Subject: Two-jaw power chuck for valve work

We sell workholding to shops that turn valve bodies and pipe fittings on CNC lathes. A three-jaw chuck can't hold these shapes, so our customers clamp them by hand on fixtures. We want to offer them a two-jaw hydraulic power chuck, about 600 a year.

It must take work 40 to 200 mm across, in soft jaws that the user bores to shape. Work is loaded singly from the front; no bar passes through. We need at least 60 kN of total grip at rest, a third of it left at 3,500 rpm, and 8 mm of jaw travel on the diameter. Coolant and chips are constant, and greasing once a shift is accepted. If the drive to a jaw breaks at speed, the jaw must stay in the chuck.

The lathe is fixed. Its back plate has a flat 220 mm spigot, 6 mm proud, with six M16 holes on a 171.4 mm circle, in two opposite groups of three at 30 degrees. Behind the spigot's face there is a 100 mm bore, 50 mm deep, then 75 mm in the spindle. The drawbar has an M20 x 2.5 internal thread and ends 40 mm behind that face at mid-stroke. It can't be turned, so the fitter must connect it from the front. The cylinder gives up to 22 kN each way, adjustable, over 30 mm. Nothing may swing outside 330 mm, and the hoist lifts 40 kg.

Customers' blank jaws must fit: 1.5 mm x 60 degree serrations, a 16 mm slot, two M12 screws 30 mm apart.

The chuck should cost us no more than €1,400 to make. We have turning, milling, grinding, sheet metal and welding shops, and regular suppliers of castings, forgings, sintered and moulded parts, heat treatment, plating and standard hardware.

## Design

## What the jaws have to carry

The brief asks for 60 kN of grip. I size for 72 kN, or 36 kN a jaw. The grip acts about 24 mm ahead of the chuck's face, at half the height of the soft jaw, while the drive pulls up to 46 mm behind the face, at the closed end. So each jaw is also tilted by 36 x 0.070 = 2.5 kN m. Large work in an 18 mm step is held about 36 mm ahead, which makes up to 36 x 0.082 = 3.0 kN m, and the guideways must take that.

Speed works against the grip. A jaw set with a mass times radius of 0.135 kg m pulls outward with 0.135 x 420² = 24 kN at 4,010 rpm. That leaves 12 kN of 36, just a third, so 4,010 rpm is the limit for such jaws. A user may forget to cut the soft jaws down. With customers' blanks 110 mm long, uncut and set far out, a set reaches 0.215 kg m and 38 kN, so the drive is sized for 40.5 kN a jaw. That pull also exceeds the grip and would throw the work, so the top speed is 3,500 rpm, where the same set pulls with 29 kN.

## Turning a pull into a grip

Bell-crank levers would do it. To turn 25 mm of pull into 4.4 mm of jaw travel, a 10 mm short arm needs a 57 mm long arm. Each pivot then carries about 37 kN, right under the jaw where its guide must run. A wedge carries the same force on broad flat faces, and one wedge piece moves both jaws alike.

The angle is bounded on both sides. At 5 degrees, 4 mm a jaw needs 4 / tan 5 = 46 mm of stroke, and the cylinder has 30. At 15 degrees with friction of 0.05, the wedge multiplies by 1 / tan 17.9 = 3.1. Guide friction takes about a fifth of that, so 22 kN of pull gives only about 55 kN. At 10 degrees the wedge gives 4.4, and an estimated 3.5 to 3.7 after the guides. A pull of 19.3 kN then grips with about 68 to 71 kN. The stroke is 25 mm, and each jaw moves 25 x tan 10 = 4.4 mm.

## Hooks that pull and push

The plunger has two T-grooves that converge toward the front, and each holds the hook of a master jaw. Pulling the plunger back draws the jaws in; pushing it opens them, with no return springs.

At the closed end only 24 mm of hook is engaged. Full pull puts 19.3 / 2 x 4.4 = 42 kN on it before the guides take their share, a little more than the 40.5 kN above. The hook's neck is 12.4 mm wide between its round reliefs, so that gives 42,000 / (12.4 x 23.7), about 143 MPa. Each 13 mm lip of the groove carries 21 kN about 9 mm from its weakest section, which comes to some 250 MPa in bending. Local stress is higher, so the grooves end in drilled rounds instead of sharp corners. Plunger and master jaws are 20MnCr5, case-hardened to 58 to 60 HRC, because these faces slide under load.

## A body around the spigot

The recess for the spigot is 220 mm, so a body of 254 mm leaves a 17 mm rim. A 315 mm body would guide the jaws further out, but the extra ring adds about 18 kg to a 33 kg chuck and passes the hoist's 40 kg.

Two cross-shaped guideways run straight through the body, with ribs 15 mm thick and 60 mm across to resist the tilt. The plunger slides in a 100 mm bore and, at its boss, in a 50 mm hole through an 8 mm web. The web is both stops: the plunger's shoulder lands on it going back, and the flange of the retaining nut going forward. The cover therefore takes no thrust from the cylinder.

## Closed at the front, connected from the front

No bar passes through, so a flush cover closes the centre. It leaves a slit of 0.3 mm over the master jaws. A lug on each jaw runs in a recess behind the cover and is meant to be caught there if the groove's lips or the hook's wings break.

The drawbar can't turn, so a captive draw screw does. The fitter takes out the centre plug and turns the screw with a 14 mm key through the plunger. A ball drops into one of six dimples, in steps of 2.5 / 6 = 0.42 mm of drawbar setting. The screw's smallest section is 16.5 mm across, and 19.3 kN puts 90 MPa in it.

## Soft jaws and their reach

The top jaws are C45, left soft, 96.5 x 40 x 43 mm. At 110 mm long, an uncut set would be too heavy for 3,500 rpm. They can be reset by whole teeth, one in or ten out. The screw heads sit 18 mm below the top, so large work can be held in a step bored above them. Above 170 mm the jaws are set out, by ten teeth for 200 mm, so that about 27 mm of metal stays behind the step. A T-nut keeps the teeth in mesh and locates the jaw sideways.

The master jaws are hollowed at the back, because every gram there costs grip at speed.

## Making 600 a year

I avoid forging dies, which 600 bodies a year would have to pay for. The body is turned from 42CrMo4 bar, milled and drilled; its ways and bores are hardened and ground. The guideways are open at both ends for the cutters, and the bore has a relief for the wheel.

Master jaws, top jaws and T-nuts are milled from bar. The plunger, draw screw, retaining nut and centre plug are turned. The cover is milled from plate bought already tempered, which saves a heat treatment and the distortion it brings.

Screws, grease nipples, grease plugs and the ball detent are bought in standard sizes.

## Putting it together

With their grease plugs already in, the master jaws slide into their guideways and wait 10.6 mm outside their working place. The plunger enters from the front, and its grooves take both hooks and draw the jaws in. From the back come the draw screw and the retaining nut with its lock screw; the detent goes into the nut's flange from the side. Then the cover, the centre plug and the nipples go on, and last the T-nuts and top jaws. Stroke, grip and balance are checked on the finished chuck.

## Check against the brief

- **Grip of 60 kN:** to be tested. The estimate is 68 to 71 kN at 19.3 kN of pull, so the cylinder must be set below its 22 kN. That is for work at half the jaw's height; the grip must also be measured in the 18 mm step, where the guides take more. Without grease the grip falls by about half.
- **A third of the grip at 3,500 rpm:** met by estimate with jaws cut down, not shown yet with uncut ones; both to be checked against the measured grip. Top jaws cut down to about 0.5 kg leave 18 of 36 kN. At the low estimate of 34 kN a jaw, only 22.7 kN may be lost, so an uncut set in its normal place must stay within 22,700 / 366.5² = 0.169 kg m. Blanks 110 mm long would bring it to 0.187 kg m and limit it to 3,300 rpm. Ours are 13.5 mm shorter, which takes off 0.173 kg at a radius of 119 mm and leaves 0.166 kg m, or 22.3 kN. That is only 2% inside the limit, and gripping at the outer tick, 1.5 mm further out, uses it up. So our jaws must be lightened until the measured grip covers them. Ten teeth out, an uncut set has 0.186 kg m; the full 18 mm step for 200 mm work brings it down to 0.164. A 110 mm blank, uncut and ten teeth out, makes 0.209 kg m and may run at 3,100 rpm. So the body's face is laser-marked with the top speed, and with 3,100 rpm for jaws set out without the full step and for customers' uncut blanks up to 1.3 kg. Heavier blanks must be cut down first.
- **Jaw travel of 8 mm:** met, 8.8 mm. Work should be gripped near mid-stroke, which leaves about 4.4 mm on the diameter for loading.
- **Work of 40 to 200 mm:** met for reach, with jaws bored to suit and set out above 170 mm; large work at full pull isn't met yet. It is held near the jaw tips, where full pull leaves no fatigue reserve by estimate. The critical corners are the foot of the master jaw's step (R4), its T-slot roof (R1) and the body's rib slots (R0.8). These need larger radii or thicker sections until the sum shows a reserve, and then a test.
- **Back plate, drawbar and blank jaws:** met. The 220 mm recess is 5 mm deep, so the body seats on the spigot's face, and its six holes lie on the 171.4 mm circle. The master jaws have the 1.5 mm x 60 degree teeth and the 16 mm slot, with M12 screws 30 mm apart. The draw thread enters the drawbar by about 28 mm, and the nut's flange goes 37 mm into the 50 mm bore.
- **Swing of 330 mm:** met, 262 mm with the jaws open and ten teeth out, and 289 mm with customers' blanks 110 mm long.
- **Mass of 40 kg:** met, 33 kg with top jaws. The rim has a tapped hole for a lifting eye.
- **Jaw kept in if the drive breaks:** missed if the neck of the hook breaks, since the lug stands on it. Each jaw needs a second stop: a pin put into the body from behind, once the jaws are in, that reaches into the jaw's hollowed back. Pin and jaw must be worked out for the blow of a jaw that has run free through the gap, not just for a steady 40.5 kN. To be tested if the groove's lips or the hook's wings break: the lug then bears on an 11 mm wall of the cover, which may bend permanently, so the second stop must hold the jaw in that case too.
- **Coolant and chips:** to be tested. The chuck has no seals; close gaps and grease do the work, and six holes drain the bore. Whether one greasing lasts a shift isn't shown and belongs in the same test.
- **Cost of €1,400:** not costed. Bar and plate stock, pre-tempered plate and standard hardware serve it, but material, machine time, heat treatment and bought parts must be priced before release.

The model below still lacks the second stops, and has the old corners and the top jaws not yet lightened. I won't release it until all three are changed.

design.py (build123d, millimetres) builds the pieces and their assembly, and ends with product, the parts list, where each made piece names the folder of its shop programs. Its other words: bodies: what moves as one, the first standing still; joints: a tree, each at 0 in the pose drawn; holds_by: the pair that keeps a setting, or hand, or load; stops: copies that meet at the end of a range; loops: pins that close a linkage; followers: pushed along until they touch; order: each copy with the way it comes from, and how far; show: about six seconds of the product at work; stands: false if it is held, hung or bolted down; mounted: what a wall, door or bench holds; along: threaded on before the wire is fixed; part_of: the larger machine; yearly: how many are made in a year; spec: the ratings, loads, sizes and flows of such a product; aside: pushed off its place meanwhile.

FILE: design.py
"""Two-jaw closed-centre wedge power chuck, 254 mm (10 in).

Each piece is built with the chuck's axis along z, the face toward +z and the jaws along x.
"""
import math

from build123d import *


PLAY = 0.06  # ground running fits, taken off the inner piece
GUIDE_PLAY = 0.02  # the plunger centres the work, and is ground to suit its two bores
CLEAR = 0.3  # a side, between faces that don't bear
EDGE = 0.5  # broken edges and mouths of holes
CHAMFER = 1
RELIEF_W, RELIEF_H = 3, 0.5  # run-out for the grinding wheel

# Body
BODY_D, BODY_L, RIM_CHAMFER = 254, 89, 2
RECESS_D, RECESS_H = 220, 5  # power chuck 10 in, H6
BORE_D, WEB_T, BOSS_D = 100, 8, 50  # the plunger's two guides, and the web that is its rear stop
DRAIN_CIRCLE, DRAIN_D, DRAIN_ANGLES = 86, 6.6, range(30, 360, 60)  # they drain the bore, and hold the body on the mill
BOLT_CIRCLE, BOLT_HOLE, BOLT_SINK_D, BOLT_SINK_H = 171.4, 17.5, 26, 17  # for the lathe's M16 screws, as on an A2-8 nose; DIN 974-1
BOLT_ANGLES = (60, 90, 120, 240, 270, 300)
SCREW_ANGLES = (60, 120, 240, 300)  # work-stop holes and cover screws
STOP_CIRCLE, STOP_M = 224, 10
STOP_DEPTH = 18
EYE_Z, EYE_M = -51, 10  # lifting eye
EYE_DEPTH = 18
RING_DS, RING_DEPTH = (142, 203), 0.5  # rings to set the jaws by
MARK_X, MARK_RANGE, MARK_L = 112, 3, 5  # the jaws may grip while jaw 1's notch stands between two ticks
WAY_W, WAY_H, MOUTH_CHAMFER = 40, 58, 0.8
RIB_SPAN, RIB_H, RIB_Z = 60, 15, -32.5
WAY_R = 0.8  # in the corners of the rib slots, which the ribs prise open
PITCH = {4: 0.7, 5: 0.8, 6: 1, 8: 1, 10: 1.5, 12: 1.75, 20: 2.5, 28: 1, 38: 1.5}  # M8, M28 and M38 have fine pitches
RUN_OUT = 3  # pitches of drilled hole under a thread

# Cover, and the centre plug that opens the way to the draw screw
COVER_D, COVER_GAP, PLUG_D = 135, 0.3, 35
COVER_T, COVER_SLIT = 8, 0.3  # the slit over the master jaws keeps chips out, and lets the jaws spring as they grip
COVER_CIRCLE, COVER_M, COVER_SINK_D = 122, 5, 10
COVER_HOLE, COVER_SINK_H, COVER_SCREW_L, COVER_TAP_DEPTH = 5.5, 5.5, 12, 12
NOTCH_X, NOTCH_R = 47, 4.5
CATCH_X, CATCH_L, CATCH_H = 20, 16, 5  # recesses that catch the jaws' lugs if the wedge's lips or wings break
PLUG_M, PLUG_L, PLUG_HEAD_H, PLUG_RELIEF_D, PLUG_RELIEF_W = 28, 7.5, 2, 26.4, 1.5
PLUG_AF, PLUG_SOCKET_H, PLUG_PILOT, PLUG_PILOT_H = 8.1, 4.5, 8.25, 6  # for a key of 8

# Wedge plunger; the groove's sizes are square to the slope, from the middle of the front face
WEDGE_ANGLE, STROKE = 10, 25
PLUNGER_L, KEY_HOLE = 42, 18
GROOVE_FLOOR, HOOK_H, HOOK_W, LIP_T, NECK_W = 18, 11, 35, 13, 18
GROOVE_W, GROOVE_END_D = 37, 11.5  # the groove ends in two drilled rounds, so that its lips have no notch
ROOT_D, ROOT_UNDERCUT = 5, 0.3  # drilled reliefs at the four roots of the hook's neck
LEAD_IN = 1.5  # on hook and lips, where they meet at assembly
BOSS_L = WEB_T + STROKE  # the nut's flange meets the web at the forward end
WEB_Z = RECESS_H + WEB_T - BODY_L
PLUNGER_Z = WEB_Z + STROKE / 2 + PLUNGER_L  # at mid-stroke
SLOPE = math.tan(math.radians(WEDGE_ANGLE))
JAW_STROKE = STROKE * SLOPE

# Master jaw, at mid-stroke; its face is that of a jaw 10 in: serration 1.5 x 60 degrees, slot 16, M12 at 30
JAW_END, JAW_TEETH = 123, 45
TOOTH_PITCH, TOOTH_ANGLE, TOOTH_H, PITCH_Z = 1.5, 60, 1, 2.5
SLOT_W, SLOT_HEAD_W, SLOT_ROOF, SLOT_FLOOR, SLOT_CHAMFER = 16, 24, -11, -21, 3
ROOF_R = 1  # in the corners of the T-slot's roof, which the T-nut pulls on
RIB_ROOT_D, RIB_UNDERCUT = 3, 0.25  # round run-outs for the grinding wheel, at the roots of the ribs
LUG_XS, LUG_GAP = (23, 33), 0.5
MARK_D, MARK_DEPTH = 1.5, 0.3  # notch that shows the stroke
HOLLOW_XS, HOLLOW_Z, HOLLOW_R = (56, 119), -42.5, 4  # the back is cut away to lighten the jaw
STEP_R = HOLLOW_R  # at the foot of the serrated step, where the hook's pull passes
TROUGH_XS, TROUGH_Y, TROUGH_Z, TROUGH_W, TROUGH_R = (62, 110), 11, -25, 10, 2  # and hollowed beside the grease way
NIPPLE_SINK_D, NIPPLE_SINK_H, NIPPLE_M = 16, 11, 8
TOOTH_FLANK = math.tan(math.radians(TOOTH_ANGLE / 2))
TOOTH_TIP = TOOTH_H - TOOTH_PITCH / 4 / TOOTH_FLANK  # beyond the pitch line
JAW_TOP, JAW_BACK = PITCH_Z + TOOTH_TIP, CLEAR - WAY_H
LUG_Z, SHELF_Z = CATCH_H - COVER_T - LUG_GAP, -COVER_T - COVER_SLIT
SIDE, RIB_TIP, NECK = (WAY_W - PLAY) / 2, RIB_SPAN / 2 - CLEAR, NECK_W / 2 - CLEAR
RIB_FRONT, RIB_BACK = RIB_Z + (RIB_H - PLAY) / 2, RIB_Z - (RIB_H - PLAY) / 2
HOOK_FACE, WING_FACE, SHOULDER = GROOVE_FLOOR + PLAY / 2, GROOVE_FLOOR + HOOK_H - PLAY / 2, GROOVE_FLOOR + HOOK_H + LIP_T + CLEAR
RIB_ROOTS = [(k, j, k * SIDE, z + j * (RIB_ROOT_D / 2 - RIB_UNDERCUT)) for k in (1, -1) for j, z in ((1, RIB_FRONT), (-1, RIB_BACK))]
LEAD_INS = ((HOOK_FACE, SHELF_Z), (WING_FACE, LUG_Z))
ROOTS = [(u, k * NECK) for u in (WING_FACE + ROOT_D / 2 - ROOT_UNDERCUT, SHOULDER - ROOT_D / 2 + ROOT_UNDERCUT) for k in (1, -1)]
JAW_STEP = JAW_END - JAW_TEETH * TOOTH_PITCH
JAW_FIRST_GAP = JAW_STEP + TOOTH_PITCH / 2

# Grease ways in the master jaw: all end on bearing faces, which cover them over the whole stroke
NIPPLE_TAP_DEPTH, GREASE_D, GREASE_END = 8, 7, 48
FEED_D, FEED_X, SIDE_FEED_Z = 3, 52, -17  # from the main way to the hook and to both sides
HOOK_FEED_AT, WING_FEED_Y = -24, 13  # along the slope; a groove across the hook leads to a hole through each wing
CROSS_X, RIB_FEED_Y = 58, 24  # a cross drilling leads to a hole through each rib
CROSS_M, CROSS_PLUG_L, CROSS_TAP_DEPTH = 4, 3, 4.1  # its two plugs
GROOVE_XS, BALL_D, RIB_GROOVE_H = (54, 114), 5, 0.4  # closed grooves along the ribs' flanks and the sides
SIDE_GROOVE_D, SIDE_GROOVE_W, SIDE_GROOVE_H = 32, 2, 0.5

# Top jaw and T-nut
TOP_L, TOP_W, TOP_H, TOP_SLOT_H = 96.5, 40, 43, 5  # short at the outer end, so that an uncut set may run at the top speed
TOP_END, TOP_Z = JAW_END - 7 * TOOTH_PITCH, PITCH_Z - TOOTH_TIP
TOP_TEETH = int(TOP_L / TOOTH_PITCH)
JAW_SCREW_M, JAW_SCREW_SPACING, JAW_SCREW_X = 12, 30, -30.5  # the pair's middle, from the outer end
TOP_SINK_D = 19
TOP_SINK_H, TOP_HOLE, JAW_SCREW_L = 30, 13.5, 35  # the screws reach the T-nut's underside
TNUT_L, TNUT_W, TNUT_H, TNUT_HEAD_H, TNUT_CHAMFER = 50, SLOT_HEAD_W - 2 * ROOF_R, 26, 9, 3

# Draw screw, and the retaining nut whose flange is the forward stop
DRAW_M, DRAW_THREAD_L, DRAW_L, SHANK_D, SHANK_L = 20, 36, 74, 22, 32  # M20 x 2.5 for the drawbar
DRAW_RELIEF_D, HEAD_D, HEAD_H, HEAD_FLOAT = 16.5, 33, 18, 0.3
SOCKET_AF, SOCKET_H, SOCKET_PILOT, SOCKET_PILOT_H = 14.1, 10, 14.25, 12  # as in ISO 4762, for a key of 14
DIMPLES, DIMPLE_D, DIMPLE_H, CENTRE_H = 6, 2.5, 1.5, 3
NUT_M, NUT_L, NUT_RELIEF_D, NUT_RELIEF_W, NUT_BORE = 38, 18, 35.7, 3, 22.2
FLANGE_D, FLANGE_T, FLANGE_AF = 62, 12, 55
LOCK_M, LOCK_L, LOCK_R = 5, 10, 22
POCKET_D, POCKET_H, BOSS_THREAD_L = NUT_M - PITCH[NUT_M], NUT_L + HEAD_H + HEAD_FLOAT, NUT_L + 3
NUT_Z = PLUNGER_Z - PLUNGER_L - BOSS_L
DETENT_M, DETENT_L, DETENT_BALL, DETENT_OUT, DETENT_GAP = 6, 14, 3.5, 1, 0.2
BALL_X = math.sqrt(SHANK_D**2 - DIMPLE_D**2) / 2 + math.sqrt(DETENT_BALL**2 - DIMPLE_D**2) / 2

DOWN = (Align.CENTER, Align.CENTER, Align.MAX)
UP = (Align.CENTER, Align.CENTER, Align.MIN)
OUTWARD = (Align.MIN, Align.CENTER)


def on_circle(d, angles):
    return [(d / 2 * math.cos(math.radians(a)), d / 2 * math.sin(math.radians(a))) for a in angles]


def drilled_depth(m, depth):
    return depth + RUN_OUT * PITCH[m]


def tapped_hole(m, depth):
    """A blind tapped hole, down from the origin."""
    r, core, bottom = m / 2, (m - PITCH[m]) / 2, drilled_depth(m, depth)
    with BuildPart() as hole:
        with BuildSketch(Plane.XZ):
            Polygon((0, 0), (0, -bottom), (core, -bottom), (core, -depth), (r, -depth), (r, -EDGE), (r + EDGE, 0), align=None)
        revolve(axis=Axis.Z)
    return hole.part


def ring_groove(d):
    """A 90 degree groove in the face z = 0."""
    with BuildPart() as ring:
        with BuildSketch(Plane.XZ):
            Polygon((d / 2 - RING_DEPTH, 0), (d / 2, -RING_DEPTH), (d / 2 + RING_DEPTH, 0), align=None)
        revolve(axis=Axis.Z)
    return ring.part


def wedge_plane(z):
    """Square to the wedge's slope, through the axis at z."""
    return Plane((0, 0, z), x_dir=(1, 0, SLOPE), z_dir=(-SLOPE, 0, 1))


def wedge_x(u, z):
    """Where a wedge face that lies u from the middle of the plunger's face passes z ahead of it."""
    return u * math.hypot(1, SLOPE) - z * SLOPE


def vee_groove(length, depth):
    """A 90 degree groove along y, in the face z = 0."""
    with BuildPart() as groove:
        with BuildSketch(Plane.XZ):
            Polygon((-depth, 0), (0, -depth), (depth, 0), align=None)
        extrude(amount=length / 2, both=True)
        with GridLocations(0, length, 1, 2):
            Cone(0, depth, depth, align=DOWN)
    return groove.part


def ball_groove(length):
    """The track of a ball along x."""
    with BuildPart() as groove:
        with BuildSketch():
            SlotCenterToCenter(length, BALL_D)
            split(bisect_by=Plane.XZ)
        revolve(axis=Axis.X)
    return groove.part


def grease_feeds():
    """Mouth and end of each drilling to the hook, the sides and the ribs' flanks."""
    hub = Vector(FEED_X, 0, RIB_Z)
    return [(wedge_plane(PLUNGER_Z).from_local_coords((HOOK_FACE, 0, HOOK_FEED_AT)), hub),
            *[(Vector(FEED_X, k * SIDE, SIDE_FEED_Z), hub) for k in (1, -1)],
            *[(Vector(CROSS_X, k * RIB_FEED_Y, RIB_BACK), Vector(CROSS_X, k * RIB_FEED_Y, RIB_FRONT + 1)) for k in (1, -1)]]


def tooth_gaps(count):
    """A row of serration gaps along x, in a face y = 0 that looks toward +y."""
    half = TOOTH_H * TOOTH_FLANK
    with BuildSketch() as gaps:
        with GridLocations(TOOTH_PITCH, 0, count, 1, align=Align.MIN):
            Polygon((-half, 0), (0, -TOOTH_H), (half, 0), align=None)
    return gaps.sketch


def make_body():
    r, seat, bore, boss, recess = BODY_D / 2, (COVER_D + COVER_GAP) / 2, BORE_D / 2, BOSS_D / 2, RECESS_D / 2
    floor = RECESS_H - BODY_L
    with BuildPart() as body:
        with BuildSketch(Plane.YZ):
            Polygon((seat, 0), (seat, -COVER_T), (bore + CHAMFER, -COVER_T), (bore, -COVER_T - CHAMFER),
                    (bore, WEB_Z + RELIEF_W), (bore + RELIEF_H, WEB_Z + RELIEF_W), (bore + RELIEF_H, WEB_Z),
                    (boss + CHAMFER, WEB_Z), (boss, WEB_Z - CHAMFER), (boss, floor), (recess, floor),
                    (recess, CHAMFER - BODY_L), (recess + CHAMFER, -BODY_L), (r - CHAMFER, -BODY_L), (r, CHAMFER - BODY_L),
                    (r, -RIM_CHAMFER), (r - RIM_CHAMFER, 0), align=None)
        revolve(axis=Axis.Z)
        for d in RING_DS:
            add(ring_groove(d), mode=Mode.SUBTRACT)
        with BuildSketch(Plane.YZ):  # both guideways, in line
            Rectangle(WAY_W, WAY_H, align=(Align.CENTER, Align.MAX))
            with Locations((0, RIB_Z)):
                RectangleRounded(RIB_SPAN, RIB_H, WAY_R)
        extrude(amount=r, both=True, mode=Mode.SUBTRACT)
        mouths = body.edges().filter_by_position(Axis.Z, -WAY_H - EDGE, -RIM_CHAMFER - EDGE).filter_by(lambda e: abs(e.center().X) > r - WAY_W / 2)
        chamfer(mouths, MOUTH_CHAMFER)
        with Locations((-MARK_X, -(WAY_W + MARK_L) / 2)), GridLocations(MARK_RANGE, 0, 2, 1):
            add(vee_groove(MARK_L, RING_DEPTH), mode=Mode.SUBTRACT)
        with Locations(*on_circle(BOLT_CIRCLE, BOLT_ANGLES)):
            CounterBoreHole(BOLT_HOLE / 2, BOLT_SINK_D / 2, BOLT_SINK_H)
            CounterSinkHole(BOLT_SINK_D / 2, BOLT_SINK_D / 2 + EDGE, BOLT_SINK_H, 90)
        with Locations((0, 0, WEB_Z)), Locations(*on_circle(DRAIN_CIRCLE, DRAIN_ANGLES)):
            Hole(DRAIN_D / 2, WEB_T)
        with Locations(*on_circle(STOP_CIRCLE, SCREW_ANGLES)):
            add(tapped_hole(STOP_M, STOP_DEPTH), mode=Mode.SUBTRACT)
        with Locations((0, 0, -COVER_T)), Locations(*on_circle(COVER_CIRCLE, SCREW_ANGLES)):
            add(tapped_hole(COVER_M, COVER_TAP_DEPTH), mode=Mode.SUBTRACT)
        with Locations(Plane((0, r, EYE_Z), z_dir=(0, 1, 0))):
            add(tapped_hole(EYE_M, EYE_DEPTH), mode=Mode.SUBTRACT)
    return body.part


def make_plunger():
    r, boss, key, thread, pocket = (BORE_D - GUIDE_PLAY) / 2, (BOSS_D - GUIDE_PLAY) / 2, KEY_HOLE / 2, NUT_M / 2, POCKET_D / 2
    end = -PLUNGER_L - BOSS_L
    with BuildPart() as plunger:
        with BuildSketch(Plane.XZ):
            Polygon((key, 0), (key, end + POCKET_H), (pocket, end + POCKET_H), (pocket, end + BOSS_THREAD_L),
                    (thread, end + BOSS_THREAD_L), (thread, end), (boss - EDGE, end), (boss, end + EDGE),
                    (boss, -PLUNGER_L - RELIEF_W), (boss - RELIEF_H, -PLUNGER_L - RELIEF_W), (boss - RELIEF_H, -PLUNGER_L),
                    (r - CHAMFER, -PLUNGER_L), (r, CHAMFER - PLUNGER_L), (r, -CHAMFER), (r - CHAMFER, 0), align=None)
        revolve(axis=Axis.Z)
        with BuildSketch(wedge_plane(0)):  # T-groove, and the flat that clears the jaw's shoulder
            with Locations((GROOVE_FLOOR, 0)):
                Rectangle(HOOK_H, GROOVE_W, align=OUTWARD)
                Rectangle(HOOK_H + LIP_T, NECK_W, align=OUTWARD)
            with Locations((GROOVE_FLOOR + HOOK_H / 2, 0)), GridLocations(0, GROOVE_W, 1, 2):
                Circle(GROOVE_END_D / 2)
            with Locations((GROOVE_FLOOR + HOOK_H + LIP_T, 0)):
                Rectangle(r, BORE_D, align=OUTWARD)
        groove = extrude(amount=BODY_L, both=True, mode=Mode.SUBTRACT)
        mirror(groove, Plane.YZ, mode=Mode.SUBTRACT)
        with Locations(Pos(Z=-PLUNGER_L) * Rot(X=180)), PolarLocations(wedge_x(GROOVE_FLOOR + HOOK_H, LEAD_IN - PLUNGER_L), 2):
            add(vee_groove(HOOK_W, LEAD_IN), mode=Mode.SUBTRACT)
    return plunger.part


def make_master_jaw():
    with BuildPart() as jaw:
        with BuildSketch(Plane.YZ) as section:
            with Locations((0, RIB_Z)):
                Rectangle(RIB_SPAN - 2 * CLEAR, RIB_H - PLAY)
            chamfer(section.vertices(), CHAMFER)
            with Locations((0, JAW_BACK)):
                Rectangle(WAY_W - PLAY, JAW_TOP - JAW_BACK, align=(Align.CENTER, Align.MIN))
            chamfer(section.vertices().group_by(Axis.Y)[0], CHAMFER)
            for k, j, y, z in RIB_ROOTS:  # cut at 45 degrees
                SlotCenterPoint((y + k, z + j), (y, z), RIB_ROOT_D, mode=Mode.SUBTRACT)
        extrude(amount=JAW_END)
        with BuildSketch(Plane.XZ) as outline:  # shelf under the cover, safety lug, serration and hollow back
            Polygon((0, JAW_TOP), (0, SHELF_Z), (LUG_XS[0], SHELF_Z), (LUG_XS[0], LUG_Z), (LUG_XS[1], LUG_Z), (LUG_XS[1], SHELF_Z),
                    (JAW_STEP, SHELF_Z), (JAW_STEP, JAW_TOP), align=None)
            fillet(outline.vertices().sort_by_distance((JAW_STEP, SHELF_Z))[0], STEP_R)
            with Locations((JAW_FIRST_GAP, JAW_TOP)):
                add(tooth_gaps(JAW_TEETH))
            with Locations((HOLLOW_XS[0], HOLLOW_Z)):
                RectangleRounded(HOLLOW_XS[1] - HOLLOW_XS[0], WAY_H, HOLLOW_R, align=(Align.MIN, Align.MAX))
        extrude(amount=WAY_W, both=True, mode=Mode.SUBTRACT)
        with BuildPart(mode=Mode.SUBTRACT) as troughs:
            with BuildSketch(Plane.XY.offset(TROUGH_Z)), Locations((sum(TROUGH_XS) / 2, 0)), GridLocations(0, 2 * TROUGH_Y, 1, 2):
                SlotOverall(TROUGH_XS[1] - TROUGH_XS[0], TROUGH_W)
            extrude(amount=-WAY_H)
            fillet(troughs.edges().group_by(Axis.Z)[-1], TROUGH_R)
        with BuildSketch(wedge_plane(PLUNGER_Z)):  # all round the hook
            Rectangle(2 * SHOULDER, BORE_D)
            with Locations((HOOK_FACE, 0)):
                Rectangle(HOOK_H - PLAY, HOOK_W, align=OUTWARD, mode=Mode.SUBTRACT)
                Rectangle(BORE_D, 2 * NECK, align=OUTWARD, mode=Mode.SUBTRACT)
            with Locations(*ROOTS):
                Circle(ROOT_D / 2)
        extrude(amount=BODY_L, both=True, mode=Mode.SUBTRACT)
        with Locations(*[(wedge_x(u, z - LEAD_IN - PLUNGER_Z), 0, z) for u, z in LEAD_INS]):  # lead-ins
            add(vee_groove(HOOK_W + 2 * LEAD_IN, LEAD_IN), mode=Mode.SUBTRACT)
        with Locations((MARK_X, SIDE - MARK_DEPTH + MARK_D / 2)):  # stroke mark
            Cylinder(MARK_D / 2, JAW_TOP, align=UP, mode=Mode.SUBTRACT)
        neck, head = SLOT_W / 2, SLOT_HEAD_W / 2
        with BuildSketch(Plane.YZ.offset(JAW_STEP)) as half:  # T-slot with a round end
            Polygon((0, JAW_TOP), (0, SLOT_FLOOR), (head - SLOT_CHAMFER, SLOT_FLOOR), (head, SLOT_FLOOR + SLOT_CHAMFER),
                    (head, SLOT_ROOF), (neck, SLOT_ROOF), (neck, JAW_TOP), align=None)
            fillet(half.vertices().sort_by_distance((head, SLOT_ROOF))[0], ROOF_R)
        side = extrude(amount=JAW_END - JAW_STEP, mode=Mode.SUBTRACT)
        mirror(side, Plane.XZ, mode=Mode.SUBTRACT)
        revolve(half.sketch, Axis((JAW_STEP, 0, 0), (0, 0, 1)), 180, mode=Mode.SUBTRACT)
        with Locations(Plane((JAW_END, 0, RIB_Z), z_dir=(1, 0, 0))):  # nipple's seat and grease way
            CounterBoreHole(GREASE_D / 2, NIPPLE_SINK_D / 2, NIPPLE_SINK_H, JAW_END - GREASE_END)
            Hole(NIPPLE_M / 2, NIPPLE_SINK_H + NIPPLE_TAP_DEPTH)
            with Locations((0, 0, GREASE_END - JAW_END)):  # the drill's point
                Cone(0, GREASE_D / 2, GREASE_D / 2 * math.tan(math.radians(20)), align=DOWN, mode=Mode.SUBTRACT)
        with Locations(*[Plane((CROSS_X, k * RIB_TIP, RIB_Z), z_dir=(0, k, 0)) for k in (1, -1)]):  # cross drilling
            CounterBoreHole((CROSS_M - PITCH[CROSS_M]) / 2, CROSS_M / 2, CROSS_TAP_DEPTH, RIB_TIP)
        for mouth, end in grease_feeds():
            with Locations(Plane(end, z_dir=mouth - end)):
                Cylinder(FEED_D / 2, (mouth - end).length + FEED_D, align=UP, mode=Mode.SUBTRACT)
        with Locations(wedge_plane(PLUNGER_Z).location * Pos(HOOK_FACE, 0, HOOK_FEED_AT) * Rot(0, -90, 90)):  # to the wings
            add(ball_groove(2 * WING_FEED_Y), mode=Mode.SUBTRACT)
            with GridLocations(2 * WING_FEED_Y, 0, 2, 1):
                Hole(FEED_D / 2, HOOK_H)
        middle, length = sum(GROOVE_XS) / 2, GROOVE_XS[1] - GROOVE_XS[0]  # grooves in ribs and sides
        with Locations(*[(middle, 0, z + k * (BALL_D / 2 - RIB_GROOVE_H)) for z, k in ((RIB_FRONT, 1), (RIB_BACK, -1))]):
            with GridLocations(0, 2 * RIB_FEED_Y, 1, 2):
                add(ball_groove(length), mode=Mode.SUBTRACT)
        with BuildSketch(Plane.XY.offset(SIDE_FEED_Z)), Locations((middle, 0)), GridLocations(0, 2 * (SIDE - SIDE_GROOVE_H) + SIDE_GROOVE_D, 1, 2):
            SlotCenterToCenter(length, SIDE_GROOVE_D)
        extrude(amount=SIDE_GROOVE_W / 2, both=True, mode=Mode.SUBTRACT)
    return jaw.part


def make_top_jaw():
    """The origin is at the outer end, on the tips of the teeth."""
    with BuildPart() as jaw:
        Box(TOP_L, TOP_W, TOP_H, align=(Align.MAX, Align.CENTER, Align.MIN))
        chamfer(jaw.edges().filter_by(Axis.Z), EDGE)
        chamfer(jaw.edges().group_by(Axis.Z)[-1], EDGE)
        Box(2 * TOP_L, SLOT_W, TOP_SLOT_H, align=UP, mode=Mode.SUBTRACT)
        with BuildSketch(Plane.XZ):
            add(tooth_gaps(TOP_TEETH), rotation=180)
        extrude(amount=TOP_W, both=True, mode=Mode.SUBTRACT)
        with Locations((JAW_SCREW_X, 0, TOP_H)), GridLocations(JAW_SCREW_SPACING, 0, 2, 1):
            CounterBoreHole(TOP_HOLE / 2, TOP_SINK_D / 2, TOP_SINK_H)
            CounterSinkHole(TOP_SINK_D / 2, TOP_SINK_D / 2 + EDGE, TOP_SINK_H, 90)
    return jaw.part


def make_t_nut():
    """The origin is level with the shoulders."""
    with BuildPart() as nut:
        Box(TNUT_L, TNUT_W, TNUT_HEAD_H, align=DOWN)
        chamfer(nut.edges().filter_by(Axis.X).group_by(Axis.Z)[0], TNUT_CHAMFER)
        Box(TNUT_L, SLOT_W - PLAY, TNUT_H - TNUT_HEAD_H, align=UP)
        with GridLocations(JAW_SCREW_SPACING, 0, 2, 1):
            Hole(JAW_SCREW_M / 2)
    return nut.part


def make_cover():
    with BuildPart() as cover:
        Cylinder(COVER_D / 2, COVER_T, align=DOWN)
        chamfer(cover.edges().filter_by(GeomType.CIRCLE), EDGE)
        CounterBoreHole(PLUG_M / 2, PLUG_D / 2, PLUG_HEAD_H)
        with BuildSketch(Plane.XY.offset(-COVER_T)), PolarLocations(CATCH_X, 2):
            RectangleRounded(CATCH_L, WAY_W + 2 * CLEAR, NOTCH_R, align=OUTWARD)
        extrude(amount=CATCH_H, mode=Mode.SUBTRACT)
        with BuildSketch():
            with PolarLocations(NOTCH_X, 2):
                RectangleRounded(WAY_W, WAY_W + 2 * CLEAR, NOTCH_R, align=OUTWARD)
        extrude(amount=-COVER_T, mode=Mode.SUBTRACT)
        with Locations(*on_circle(COVER_CIRCLE, SCREW_ANGLES)):
            CounterBoreHole(COVER_HOLE / 2, COVER_SINK_D / 2, COVER_SINK_H)
    return cover.part


def make_centre_plug():
    head, thread, relief, neck = (PLUG_D - COVER_GAP) / 2, PLUG_M / 2, PLUG_RELIEF_D / 2, -PLUG_HEAD_H - PLUG_RELIEF_W
    with BuildPart() as plug:
        with BuildSketch(Plane.XZ):
            Polygon((0, 0), (0, -PLUG_L), (thread - EDGE, -PLUG_L), (thread, EDGE - PLUG_L), (thread, neck), (relief, neck),
                    (relief, -PLUG_HEAD_H), (head, -PLUG_HEAD_H), (head, -EDGE), (head - EDGE, 0), align=None)
        revolve(axis=Axis.Z)
        with BuildSketch():
            RegularPolygon(PLUG_AF / 2, 6, major_radius=False)
        extrude(amount=-PLUG_SOCKET_H, mode=Mode.SUBTRACT)
        Hole(PLUG_PILOT / 2, PLUG_PILOT_H)
    return plug.part


def make_retaining_nut():
    """The origin is on the flange's seat."""
    bore, thread, relief, flange = NUT_BORE / 2, NUT_M / 2, NUT_RELIEF_D / 2, FLANGE_D / 2
    with BuildPart() as nut:
        with BuildSketch(Plane.XZ):
            Polygon((bore, -FLANGE_T), (flange - CHAMFER, -FLANGE_T), (flange, CHAMFER - FLANGE_T), (flange, -EDGE),
                    (flange - EDGE, 0), (relief, 0), (relief, NUT_RELIEF_W), (thread, NUT_RELIEF_W), (thread, NUT_L - CHAMFER),
                    (thread - CHAMFER, NUT_L), (bore + CHAMFER, NUT_L), (bore, NUT_L - CHAMFER), align=None)
        revolve(axis=Axis.Z)
        Box(FLANGE_AF, FLANGE_D, 2 * NUT_L, mode=Mode.INTERSECT)  # spanner flats
        with Locations((-LOCK_R, 0)):
            Hole(LOCK_M / 2)
        with Locations(Plane((0, 0, -FLANGE_T / 2), z_dir=(1, 0, 0))):
            Cylinder(DETENT_M / 2, flange, align=UP, mode=Mode.SUBTRACT)
    return nut.part


def make_draw_screw():
    """The origin is under the head."""
    head, shank, thread, relief = HEAD_D / 2, SHANK_D / 2, DRAW_M / 2, DRAW_RELIEF_D / 2
    start, lead = DRAW_THREAD_L - DRAW_L, thread - relief
    with BuildPart() as screw:
        with BuildSketch(Plane.XZ) as profile:
            Polygon((0, -DRAW_L), (relief, -DRAW_L), (thread, lead - DRAW_L), (thread, start), (relief, start), (relief, -SHANK_L),
                    (shank - CHAMFER, -SHANK_L), (shank, CHAMFER - SHANK_L), (shank, 0), (head, 0), (head, HEAD_H - CHAMFER),
                    (head - CHAMFER, HEAD_H), (0, HEAD_H), align=None)
            fillet(profile.vertices().sort_by_distance((shank, 0))[0], CHAMFER)
        revolve(axis=Axis.Z)
        with BuildSketch(Plane.XY.offset(HEAD_H)):
            RegularPolygon(SOCKET_AF / 2, 6, major_radius=False)
        extrude(amount=-SOCKET_H, mode=Mode.SUBTRACT)
        with Locations((0, 0, HEAD_H)):
            Hole(SOCKET_PILOT / 2, SOCKET_PILOT_H)
        with Locations((0, 0, -DRAW_L)):  # centre hole
            Cone(CENTRE_H * math.tan(math.radians(30)), 0, CENTRE_H, align=UP, mode=Mode.SUBTRACT)
        with Locations((0, 0, -NUT_L - FLANGE_T / 2)), PolarLocations(shank, DIMPLES):
            Cylinder(DIMPLE_D / 2, 2 * DIMPLE_H, rotation=(0, 90, 0), mode=Mode.SUBTRACT)
    return screw.part


def make_cap_screw(m, length, head_d, key):
    """ISO 4762."""
    with BuildPart() as screw:
        Cylinder(head_d / 2, m, align=UP)
        Cylinder(m / 2, length, align=DOWN)
        chamfer(screw.edges().group_by(Axis.Z)[-1], m / 10)
        chamfer(screw.edges().group_by(Axis.Z)[0], 0.6)
        with BuildSketch(Plane.XY.offset(m)):
            RegularPolygon(key / 2, 6, major_radius=False)
        extrude(amount=-0.55 * m, mode=Mode.SUBTRACT)
    return screw.part


def make_set_screw(m, length):
    """ISO 4026."""
    with BuildPart() as screw:
        Cylinder(m / 2, length, align=DOWN)
        chamfer(screw.edges().group_by(Axis.Z)[0], 0.12 * m)
        with BuildSketch():
            RegularPolygon(m / 4, 6, major_radius=False)
        extrude(amount=-0.4 * m, mode=Mode.SUBTRACT)
    return screw.part


def make_grease_nipple(thread_l=5.5, hexagon=9, hexagon_h=3):
    with BuildPart() as nipple:
        Cylinder(NIPPLE_M / 2, thread_l, align=DOWN)
        with BuildSketch():
            RegularPolygon(hexagon / 2, 6, major_radius=False, rotation=30)
        extrude(amount=hexagon_h)
        with BuildSketch(Plane.XZ), Locations((0, hexagon_h)):
            Polygon((0, 0), (3, 0), (2.45, 1.4), (2.45, 2.8), (3.25, 3.8), (3.25, 4.9), (1.6, 7.5), (1, 7.5), (1, 7), (0, 7), align=None)
        revolve(axis=Axis.Z)
        with Locations((0, 0, hexagon_h)):
            Cylinder(1.25, thread_l + hexagon_h, align=DOWN, mode=Mode.SUBTRACT)
    return nipple.part


def make_detent_body(lip=0.2, slot=1):
    with BuildPart() as sleeve:
        Cylinder(DETENT_M / 2, DETENT_L, align=DOWN)
        chamfer(sleeve.edges().filter_by(GeomType.CIRCLE), EDGE)
        Cylinder(DETENT_BALL / 2 - 0.05, lip, align=DOWN, mode=Mode.SUBTRACT)
        with Locations((0, 0, -lip)):
            Cylinder(DETENT_BALL / 2 + 0.05, 0.6 * DETENT_L, align=DOWN, mode=Mode.SUBTRACT)
        with Locations((0, 0, -DETENT_L)):
            Box(DETENT_M, slot, slot, align=UP, mode=Mode.SUBTRACT)
    return sleeve.part


def make_detent_ball():
    with BuildPart() as ball:
        with Locations((0, 0, DETENT_OUT - DETENT_BALL / 2)):
            Sphere(DETENT_BALL / 2)
    return ball.part


AXIS_H = BODY_D / 2
CHUCK = Location(Plane((0, 0, AXIS_H), x_dir=(0, 1, 0), z_dir=(1, 0, 0)))
SIDES = [CHUCK * Rot(Z=180), CHUCK]
SCREWS_X = TOP_END + JAW_SCREW_X
DETENT_Z = NUT_Z - FLANGE_T / 2
CROSS_PLUG_Y = RIB_TIP - CROSS_TAP_DEPTH + CROSS_PLUG_L  # screwed home to the end of its thread

if __name__ == "__main__":
    master_jaw, top_jaw, t_nut, nipple = make_master_jaw(), make_top_jaw(), make_t_nut(), make_grease_nipple()
    jaw_screw, cover_screw = make_cap_screw(JAW_SCREW_M, JAW_SCREW_L, 18, 10), make_cap_screw(COVER_M, COVER_SCREW_L, 8.5, 4)
    grease_plug = make_set_screw(CROSS_M, CROSS_PLUG_L)
    assembly = Compound(children=[
        CHUCK * make_body(),  # Body-1
        CHUCK * make_cover(),  # Cover-1
        CHUCK * make_centre_plug(),  # Centre plug-1
        *[CHUCK * Pos(x, y, -COVER_SINK_H) * cover_screw for x, y in on_circle(COVER_CIRCLE, SCREW_ANGLES)],  # Cover screw
        *[side * master_jaw for side in SIDES],  # Master jaw
        *[side * Pos(CROSS_X, k * CROSS_PLUG_Y, RIB_Z) * Rot(X=-90 * k) * grease_plug for side in SIDES for k in (1, -1)],  # Grease plug
        *[side * Pos(JAW_END - NIPPLE_SINK_H, 0, RIB_Z) * Rot(Y=90) * nipple for side in SIDES],  # Grease nipple
        *[side * Pos(SCREWS_X, 0, SLOT_ROOF) * t_nut for side in SIDES],  # T-nut
        *[side * Pos(TOP_END, 0, TOP_Z) * top_jaw for side in SIDES],  # Top jaw
        *[side * Pos(SCREWS_X + k * JAW_SCREW_SPACING / 2, 0, TOP_Z + TOP_H - TOP_SINK_H) * jaw_screw for side in SIDES for k in (-1, 1)],  # Jaw screw
        CHUCK * Pos(Z=PLUNGER_Z) * make_plunger(),  # Wedge plunger-1
        CHUCK * Pos(Z=NUT_Z + NUT_L) * make_draw_screw(),  # Draw screw-1
        CHUCK * Pos(Z=NUT_Z) * make_retaining_nut(),  # Retaining nut-1
        CHUCK * Pos(-LOCK_R, 0, NUT_Z - LOCK_L) * Rot(X=180) * make_set_screw(LOCK_M, LOCK_L),  # Lock screw-1
        CHUCK * Pos(SHANK_D / 2 + DETENT_GAP, 0, DETENT_Z) * Rot(Y=-90) * make_detent_body(),  # Detent body-1
        CHUCK * Pos(BALL_X - DETENT_BALL / 2 + DETENT_OUT, 0, DETENT_Z) * Rot(Y=-90) * make_detent_ball(),  # Detent ball-1
    ])


def thread(male, m, start, end):
    return {"male": male, "d": m, "pitch": PITCH[m], "from": start, "to": end}


PULL, GRIP = 19300, 72000  # newtons; the grip is that of both jaws, greased and at rest
# Top speed 3,500 rpm. Each jaw set (0.166 kg m as drawn) pulls outward against at least 34 kN, and a third of the grip must be left.
# Jaws set out without the full step, and customers' uncut blanks up to 1.3 kg, run to 3,100 rpm; both speeds are laser-marked on the body's face.
FLING = 40500  # newtons that a master jaw must bear; at the top speed uncut top jaws give 22 kN as drawn, and blanks of 110 mm 29 kN ten teeth out and open
DETENT = "ball plunger M6 x 14, slot, steel, 7 to 14 N, thread-lock patch"
BALL_FREE = SHANK_D / 2 + DETENT_GAP + DETENT_BALL / 2 - DETENT_OUT - BALL_X
JAWS = ((1, -1), (2, 1))  # number, and side of the axis
ENTRY = (LUG_Z - PLUNGER_Z + PLUNGER_L) * SLOPE
WING_OUTLET = wedge_plane(PLUNGER_Z).from_local_coords((WING_FACE - 1, WING_FEED_Y, HOOK_FEED_AT))
OUTLETS = [tuple(WING_OUTLET), (CROSS_X, RIB_FEED_Y, RIB_FRONT - 1), (FEED_X, SIDE - 1, SIDE_FEED_Z - 1)]

product = {
    "name": "Two-jaw hydraulic power chuck, 254 mm",
    "yearly": 600,
    "part_of": "CNC lathe",
    "stands": False,
    "mounted": ["Body-1"],
    "pieces": {
        "Body": {"folder": "body", "material": "alloy steel 42CrMo4", "finish": "ground steel"},
        "Cover": {"folder": "cover", "material": "alloy steel 42CrMo4", "finish": "blackened steel",
                  "threads": [thread(False, PLUG_M, [0, 0, -COVER_T], [0, 0, -PLUG_HEAD_H])]},
        "Centre plug": {"folder": "centre_plug", "material": "free-cutting steel 11SMnPb30", "finish": "blackened steel",
                        "threads": [thread(True, PLUG_M, [0, 0, -PLUG_L], [0, 0, -PLUG_HEAD_H - PLUG_RELIEF_W])]},
        "Master jaw": {"folder": "master_jaw", "material": "case-hardening steel 20MnCr5", "finish": "ground steel"},
        "Top jaw": {"folder": "top_jaw", "material": "steel C45", "finish": "steel"},
        "T-nut": {"folder": "t_nut", "material": "alloy steel 42CrMo4", "finish": "blackened steel"},
        "Wedge plunger": {"folder": "plunger", "material": "case-hardening steel 20MnCr5", "finish": "ground steel",
                          "threads": [thread(False, NUT_M, [0, 0, -PLUNGER_L - BOSS_L], [0, 0, BOSS_THREAD_L - PLUNGER_L - BOSS_L])]},
        "Retaining nut": {"folder": "retaining_nut", "material": "alloy steel 42CrMo4", "finish": "blackened steel",
                          "threads": [thread(True, NUT_M, [0, 0, NUT_RELIEF_W], [0, 0, NUT_L])]},
        "Draw screw": {"folder": "draw_screw", "material": "alloy steel 42CrMo4", "finish": "blackened steel",
                       "threads": [thread(True, DRAW_M, [0, 0, -DRAW_L], [0, 0, DRAW_THREAD_L - DRAW_L])]},
        "Jaw screw": {"bought": f"ISO4762 M{JAW_SCREW_M}x{JAW_SCREW_L}", "finish": "blackened steel"},
        "Cover screw": {"bought": f"ISO4762 M{COVER_M}x{COVER_SCREW_L}", "finish": "blackened steel"},
        "Lock screw": {"bought": f"ISO4026 M{LOCK_M}x{LOCK_L}", "finish": "blackened steel"},  # set with thread lock
        "Grease plug": {"bought": f"ISO4026 M{CROSS_M}x{CROSS_PLUG_L}", "finish": "blackened steel"},  # set with thread sealant
        "Grease nipple": {"bought": "grease nipple M8x1, DIN 71412 A, straight", "material": "zinc steel", "finish": "zinc steel",
                          "grams": 4.4, "threads": [thread(True, NIPPLE_M, [0, 0, -5.5], [0, 0, 0])]},
        "Detent body": {"bought": DETENT, "material": "mild steel", "finish": "blackened steel", "grams": 2.4,
                        "threads": [thread(True, DETENT_M, [0, 0, -DETENT_L], [0, 0, 0])]},
        "Detent ball": {"bought": DETENT, "material": "hardened steel", "finish": "hardened steel", "grams": 0.2},
    },
    "bodies": {
        "body": ["Body-1"],
        "plunger": ["Wedge plunger-1", "Retaining nut-1", "Lock screw-1", "Detent body-1"],
        "draw screw": ["Draw screw-1"],
        "ball": ["Detent ball-1"],
        **{f"jaw {n}": [f"Master jaw-{n}", f"Grease nipple-{n}", f"T-nut-{n}", f"Top jaw-{n}",
                        *[f"{piece}-{2 * n - k}" for piece in ("Jaw screw", "Grease plug") for k in (1, 0)]] for n, _ in JAWS},
    },
    "joints": [
        {"name": "draw", "type": "slide", "on": "body", "moves": "plunger", "at": [PLUNGER_Z, 0, AXIS_H], "axis": [1, 0, 0],
         "range": [-STROKE / 2, STROKE / 2]},
        *[{"name": f"jaw {n}", "type": "slide", "on": "body", "moves": f"jaw {n}", "at": [RIB_Z, side * SCREWS_X, AXIS_H],
           "axis": [0, side, 0], "range": [-JAW_STROKE / 2, JAW_STROKE / 2]} for n, side in JAWS],
        {"name": "set stroke", "type": "hinge", "on": "plunger", "moves": "draw screw", "at": [NUT_Z, 0, AXIS_H], "axis": [1, 0, 0],
         "holds_by": ["Detent ball-1", "Draw screw-1"]},
        {"name": "detent", "type": "slide", "on": "plunger", "moves": "ball", "at": [DETENT_Z, BALL_X, AXIS_H], "axis": [0, 1, 0],
         "range": [BALL_FREE, BALL_FREE + DETENT_OUT]},
    ],
    "loops": [{"between": ["plunger", f"jaw {n}"], "type": "slot", "at": [PLUNGER_Z, side * (GROOVE_FLOOR + HOOK_H / 2), AXIS_H],
               "axis": [0, 0, 1], "along": [1, -side * SLOPE, 0]} for n, side in JAWS],
    "followers": [{"joint": "detent", "between": ["Detent ball-1", "Draw screw-1"], "toward": -1}],
    "stops": [{"joint": "draw", "at": -STROKE / 2, "between": ["Wedge plunger-1", "Body-1"]},
              {"joint": "draw", "at": STROKE / 2, "between": ["Retaining nut-1", "Body-1"]}],
    "order": [
        *[{"group": f"plugged jaw {n}", "steps": [{"put": [f"Master jaw-{n}"]},
                                                  {"put": [f"Grease plug-{2 * n - 1}"], "from": [0, 0, side], "travel": 10},
                                                  {"put": [f"Grease plug-{2 * n}"], "from": [0, 0, -side], "travel": 10}]} for n, side in JAWS],
        {"put": ["Body-1"]},
        *[{"put": [f"@plugged jaw {n}"], "from": [0, side, 0], "travel": JAW_END} for n, side in JAWS],
        # The jaws stand ENTRY further out when the grooves take their hooks, and slide in as the plunger goes home
        {"put": ["Wedge plunger-1"], "from": [1, 0, 0], "travel": 100,
         "aside": {copy: [0, side * ENTRY, 0] for n, side in JAWS for copy in (f"Master jaw-{n}", f"Grease plug-{2 * n - 1}", f"Grease plug-{2 * n}")}},
        {"put": ["Draw screw-1"], "from": [-1, 0, 0], "travel": 45},
        {"put": ["Retaining nut-1"], "from": [-1, 0, 0], "travel": 80},
        {"put": ["Lock screw-1"], "from": [-1, 0, 0], "travel": 20},
        {"put": ["Detent body-1", "Detent ball-1"], "from": [0, 1, 0], "travel": 25},
        {"put": ["Cover-1"], "from": [1, 0, 0], "travel": 20},
        {"put": [f"Cover screw-{n}" for n in (1, 2, 3, 4)], "from": [1, 0, 0], "travel": 25},
        {"put": ["Centre plug-1"], "from": [1, 0, 0], "travel": 15},
        *[{"put": [f"Grease nipple-{n}"], "from": [0, side, 0], "travel": 25} for n, side in JAWS],
        *[{"put": [f"T-nut-{n}"], "from": [0, side, 0], "travel": 75} for n, side in JAWS],
        {"put": ["Top jaw-1", "Top jaw-2"], "from": [1, 0, 0], "travel": 20},
        {"put": [f"Jaw screw-{n}" for n in (1, 2, 3, 4)], "from": [1, 0, 0], "travel": 65},
    ],
    "show": [{"move": {"draw": STROKE / 2}, "seconds": 1}, {"move": {"draw": -STROKE / 2}, "seconds": 1.5},
             {"move": {"draw": STROKE / 2}, "seconds": 1.5}, {"move": {"draw": -STROKE / 2}, "seconds": 1.5},
             {"move": {"draw": 0}, "seconds": 0.5}],
    "spec": {
        "size": [None, BODY_D, BODY_D],
        "grams": 32600,
        "mates": [["Body-1", "power chuck 10 in"], ["Master jaw-1", "jaw 10 in"], ["Master jaw-2", "jaw 10 in"], ["Draw screw-1", "M20"]],
        # The two jaws share the cylinder's pull, half each
        "work": [{"drive": "draw", "by": "fluid", "out": f"jaw {n}", "travel": 4.4, "newtons": GRIP / 2, "rated": PULL / 2} for n, _ in JAWS],
        # From these outlets the grease is pressed between the bearing faces; what leaves the wedge is flung on to the plunger's bore
        "flows": [{"of": "grease", "in": [RIB_Z, side * (JAW_END - NIPPLE_SINK_H - NIPPLE_TAP_DEPTH), AXIS_H],
                   "out": [z, side * x, AXIS_H + y], "bore": 2.5} for _, side in JAWS for x, y, z in OUTLETS],
        "loads": [{"on": "Draw screw-1", "newtons": PULL, "way": [-1, 0, 0]},
                  *[{"on": f"Top jaw-{n}", "newtons": GRIP / 2, "way": [0, side, 0], "at": [TOP_Z + TOP_H / 2, side * (TOP_END - TOP_L), AXIS_H]}
                    for n, side in JAWS],
                  *[{"on": f"Master jaw-{n}", "newtons": FLING, "way": [0, side, 0]} for n, side in JAWS]],
    },
}
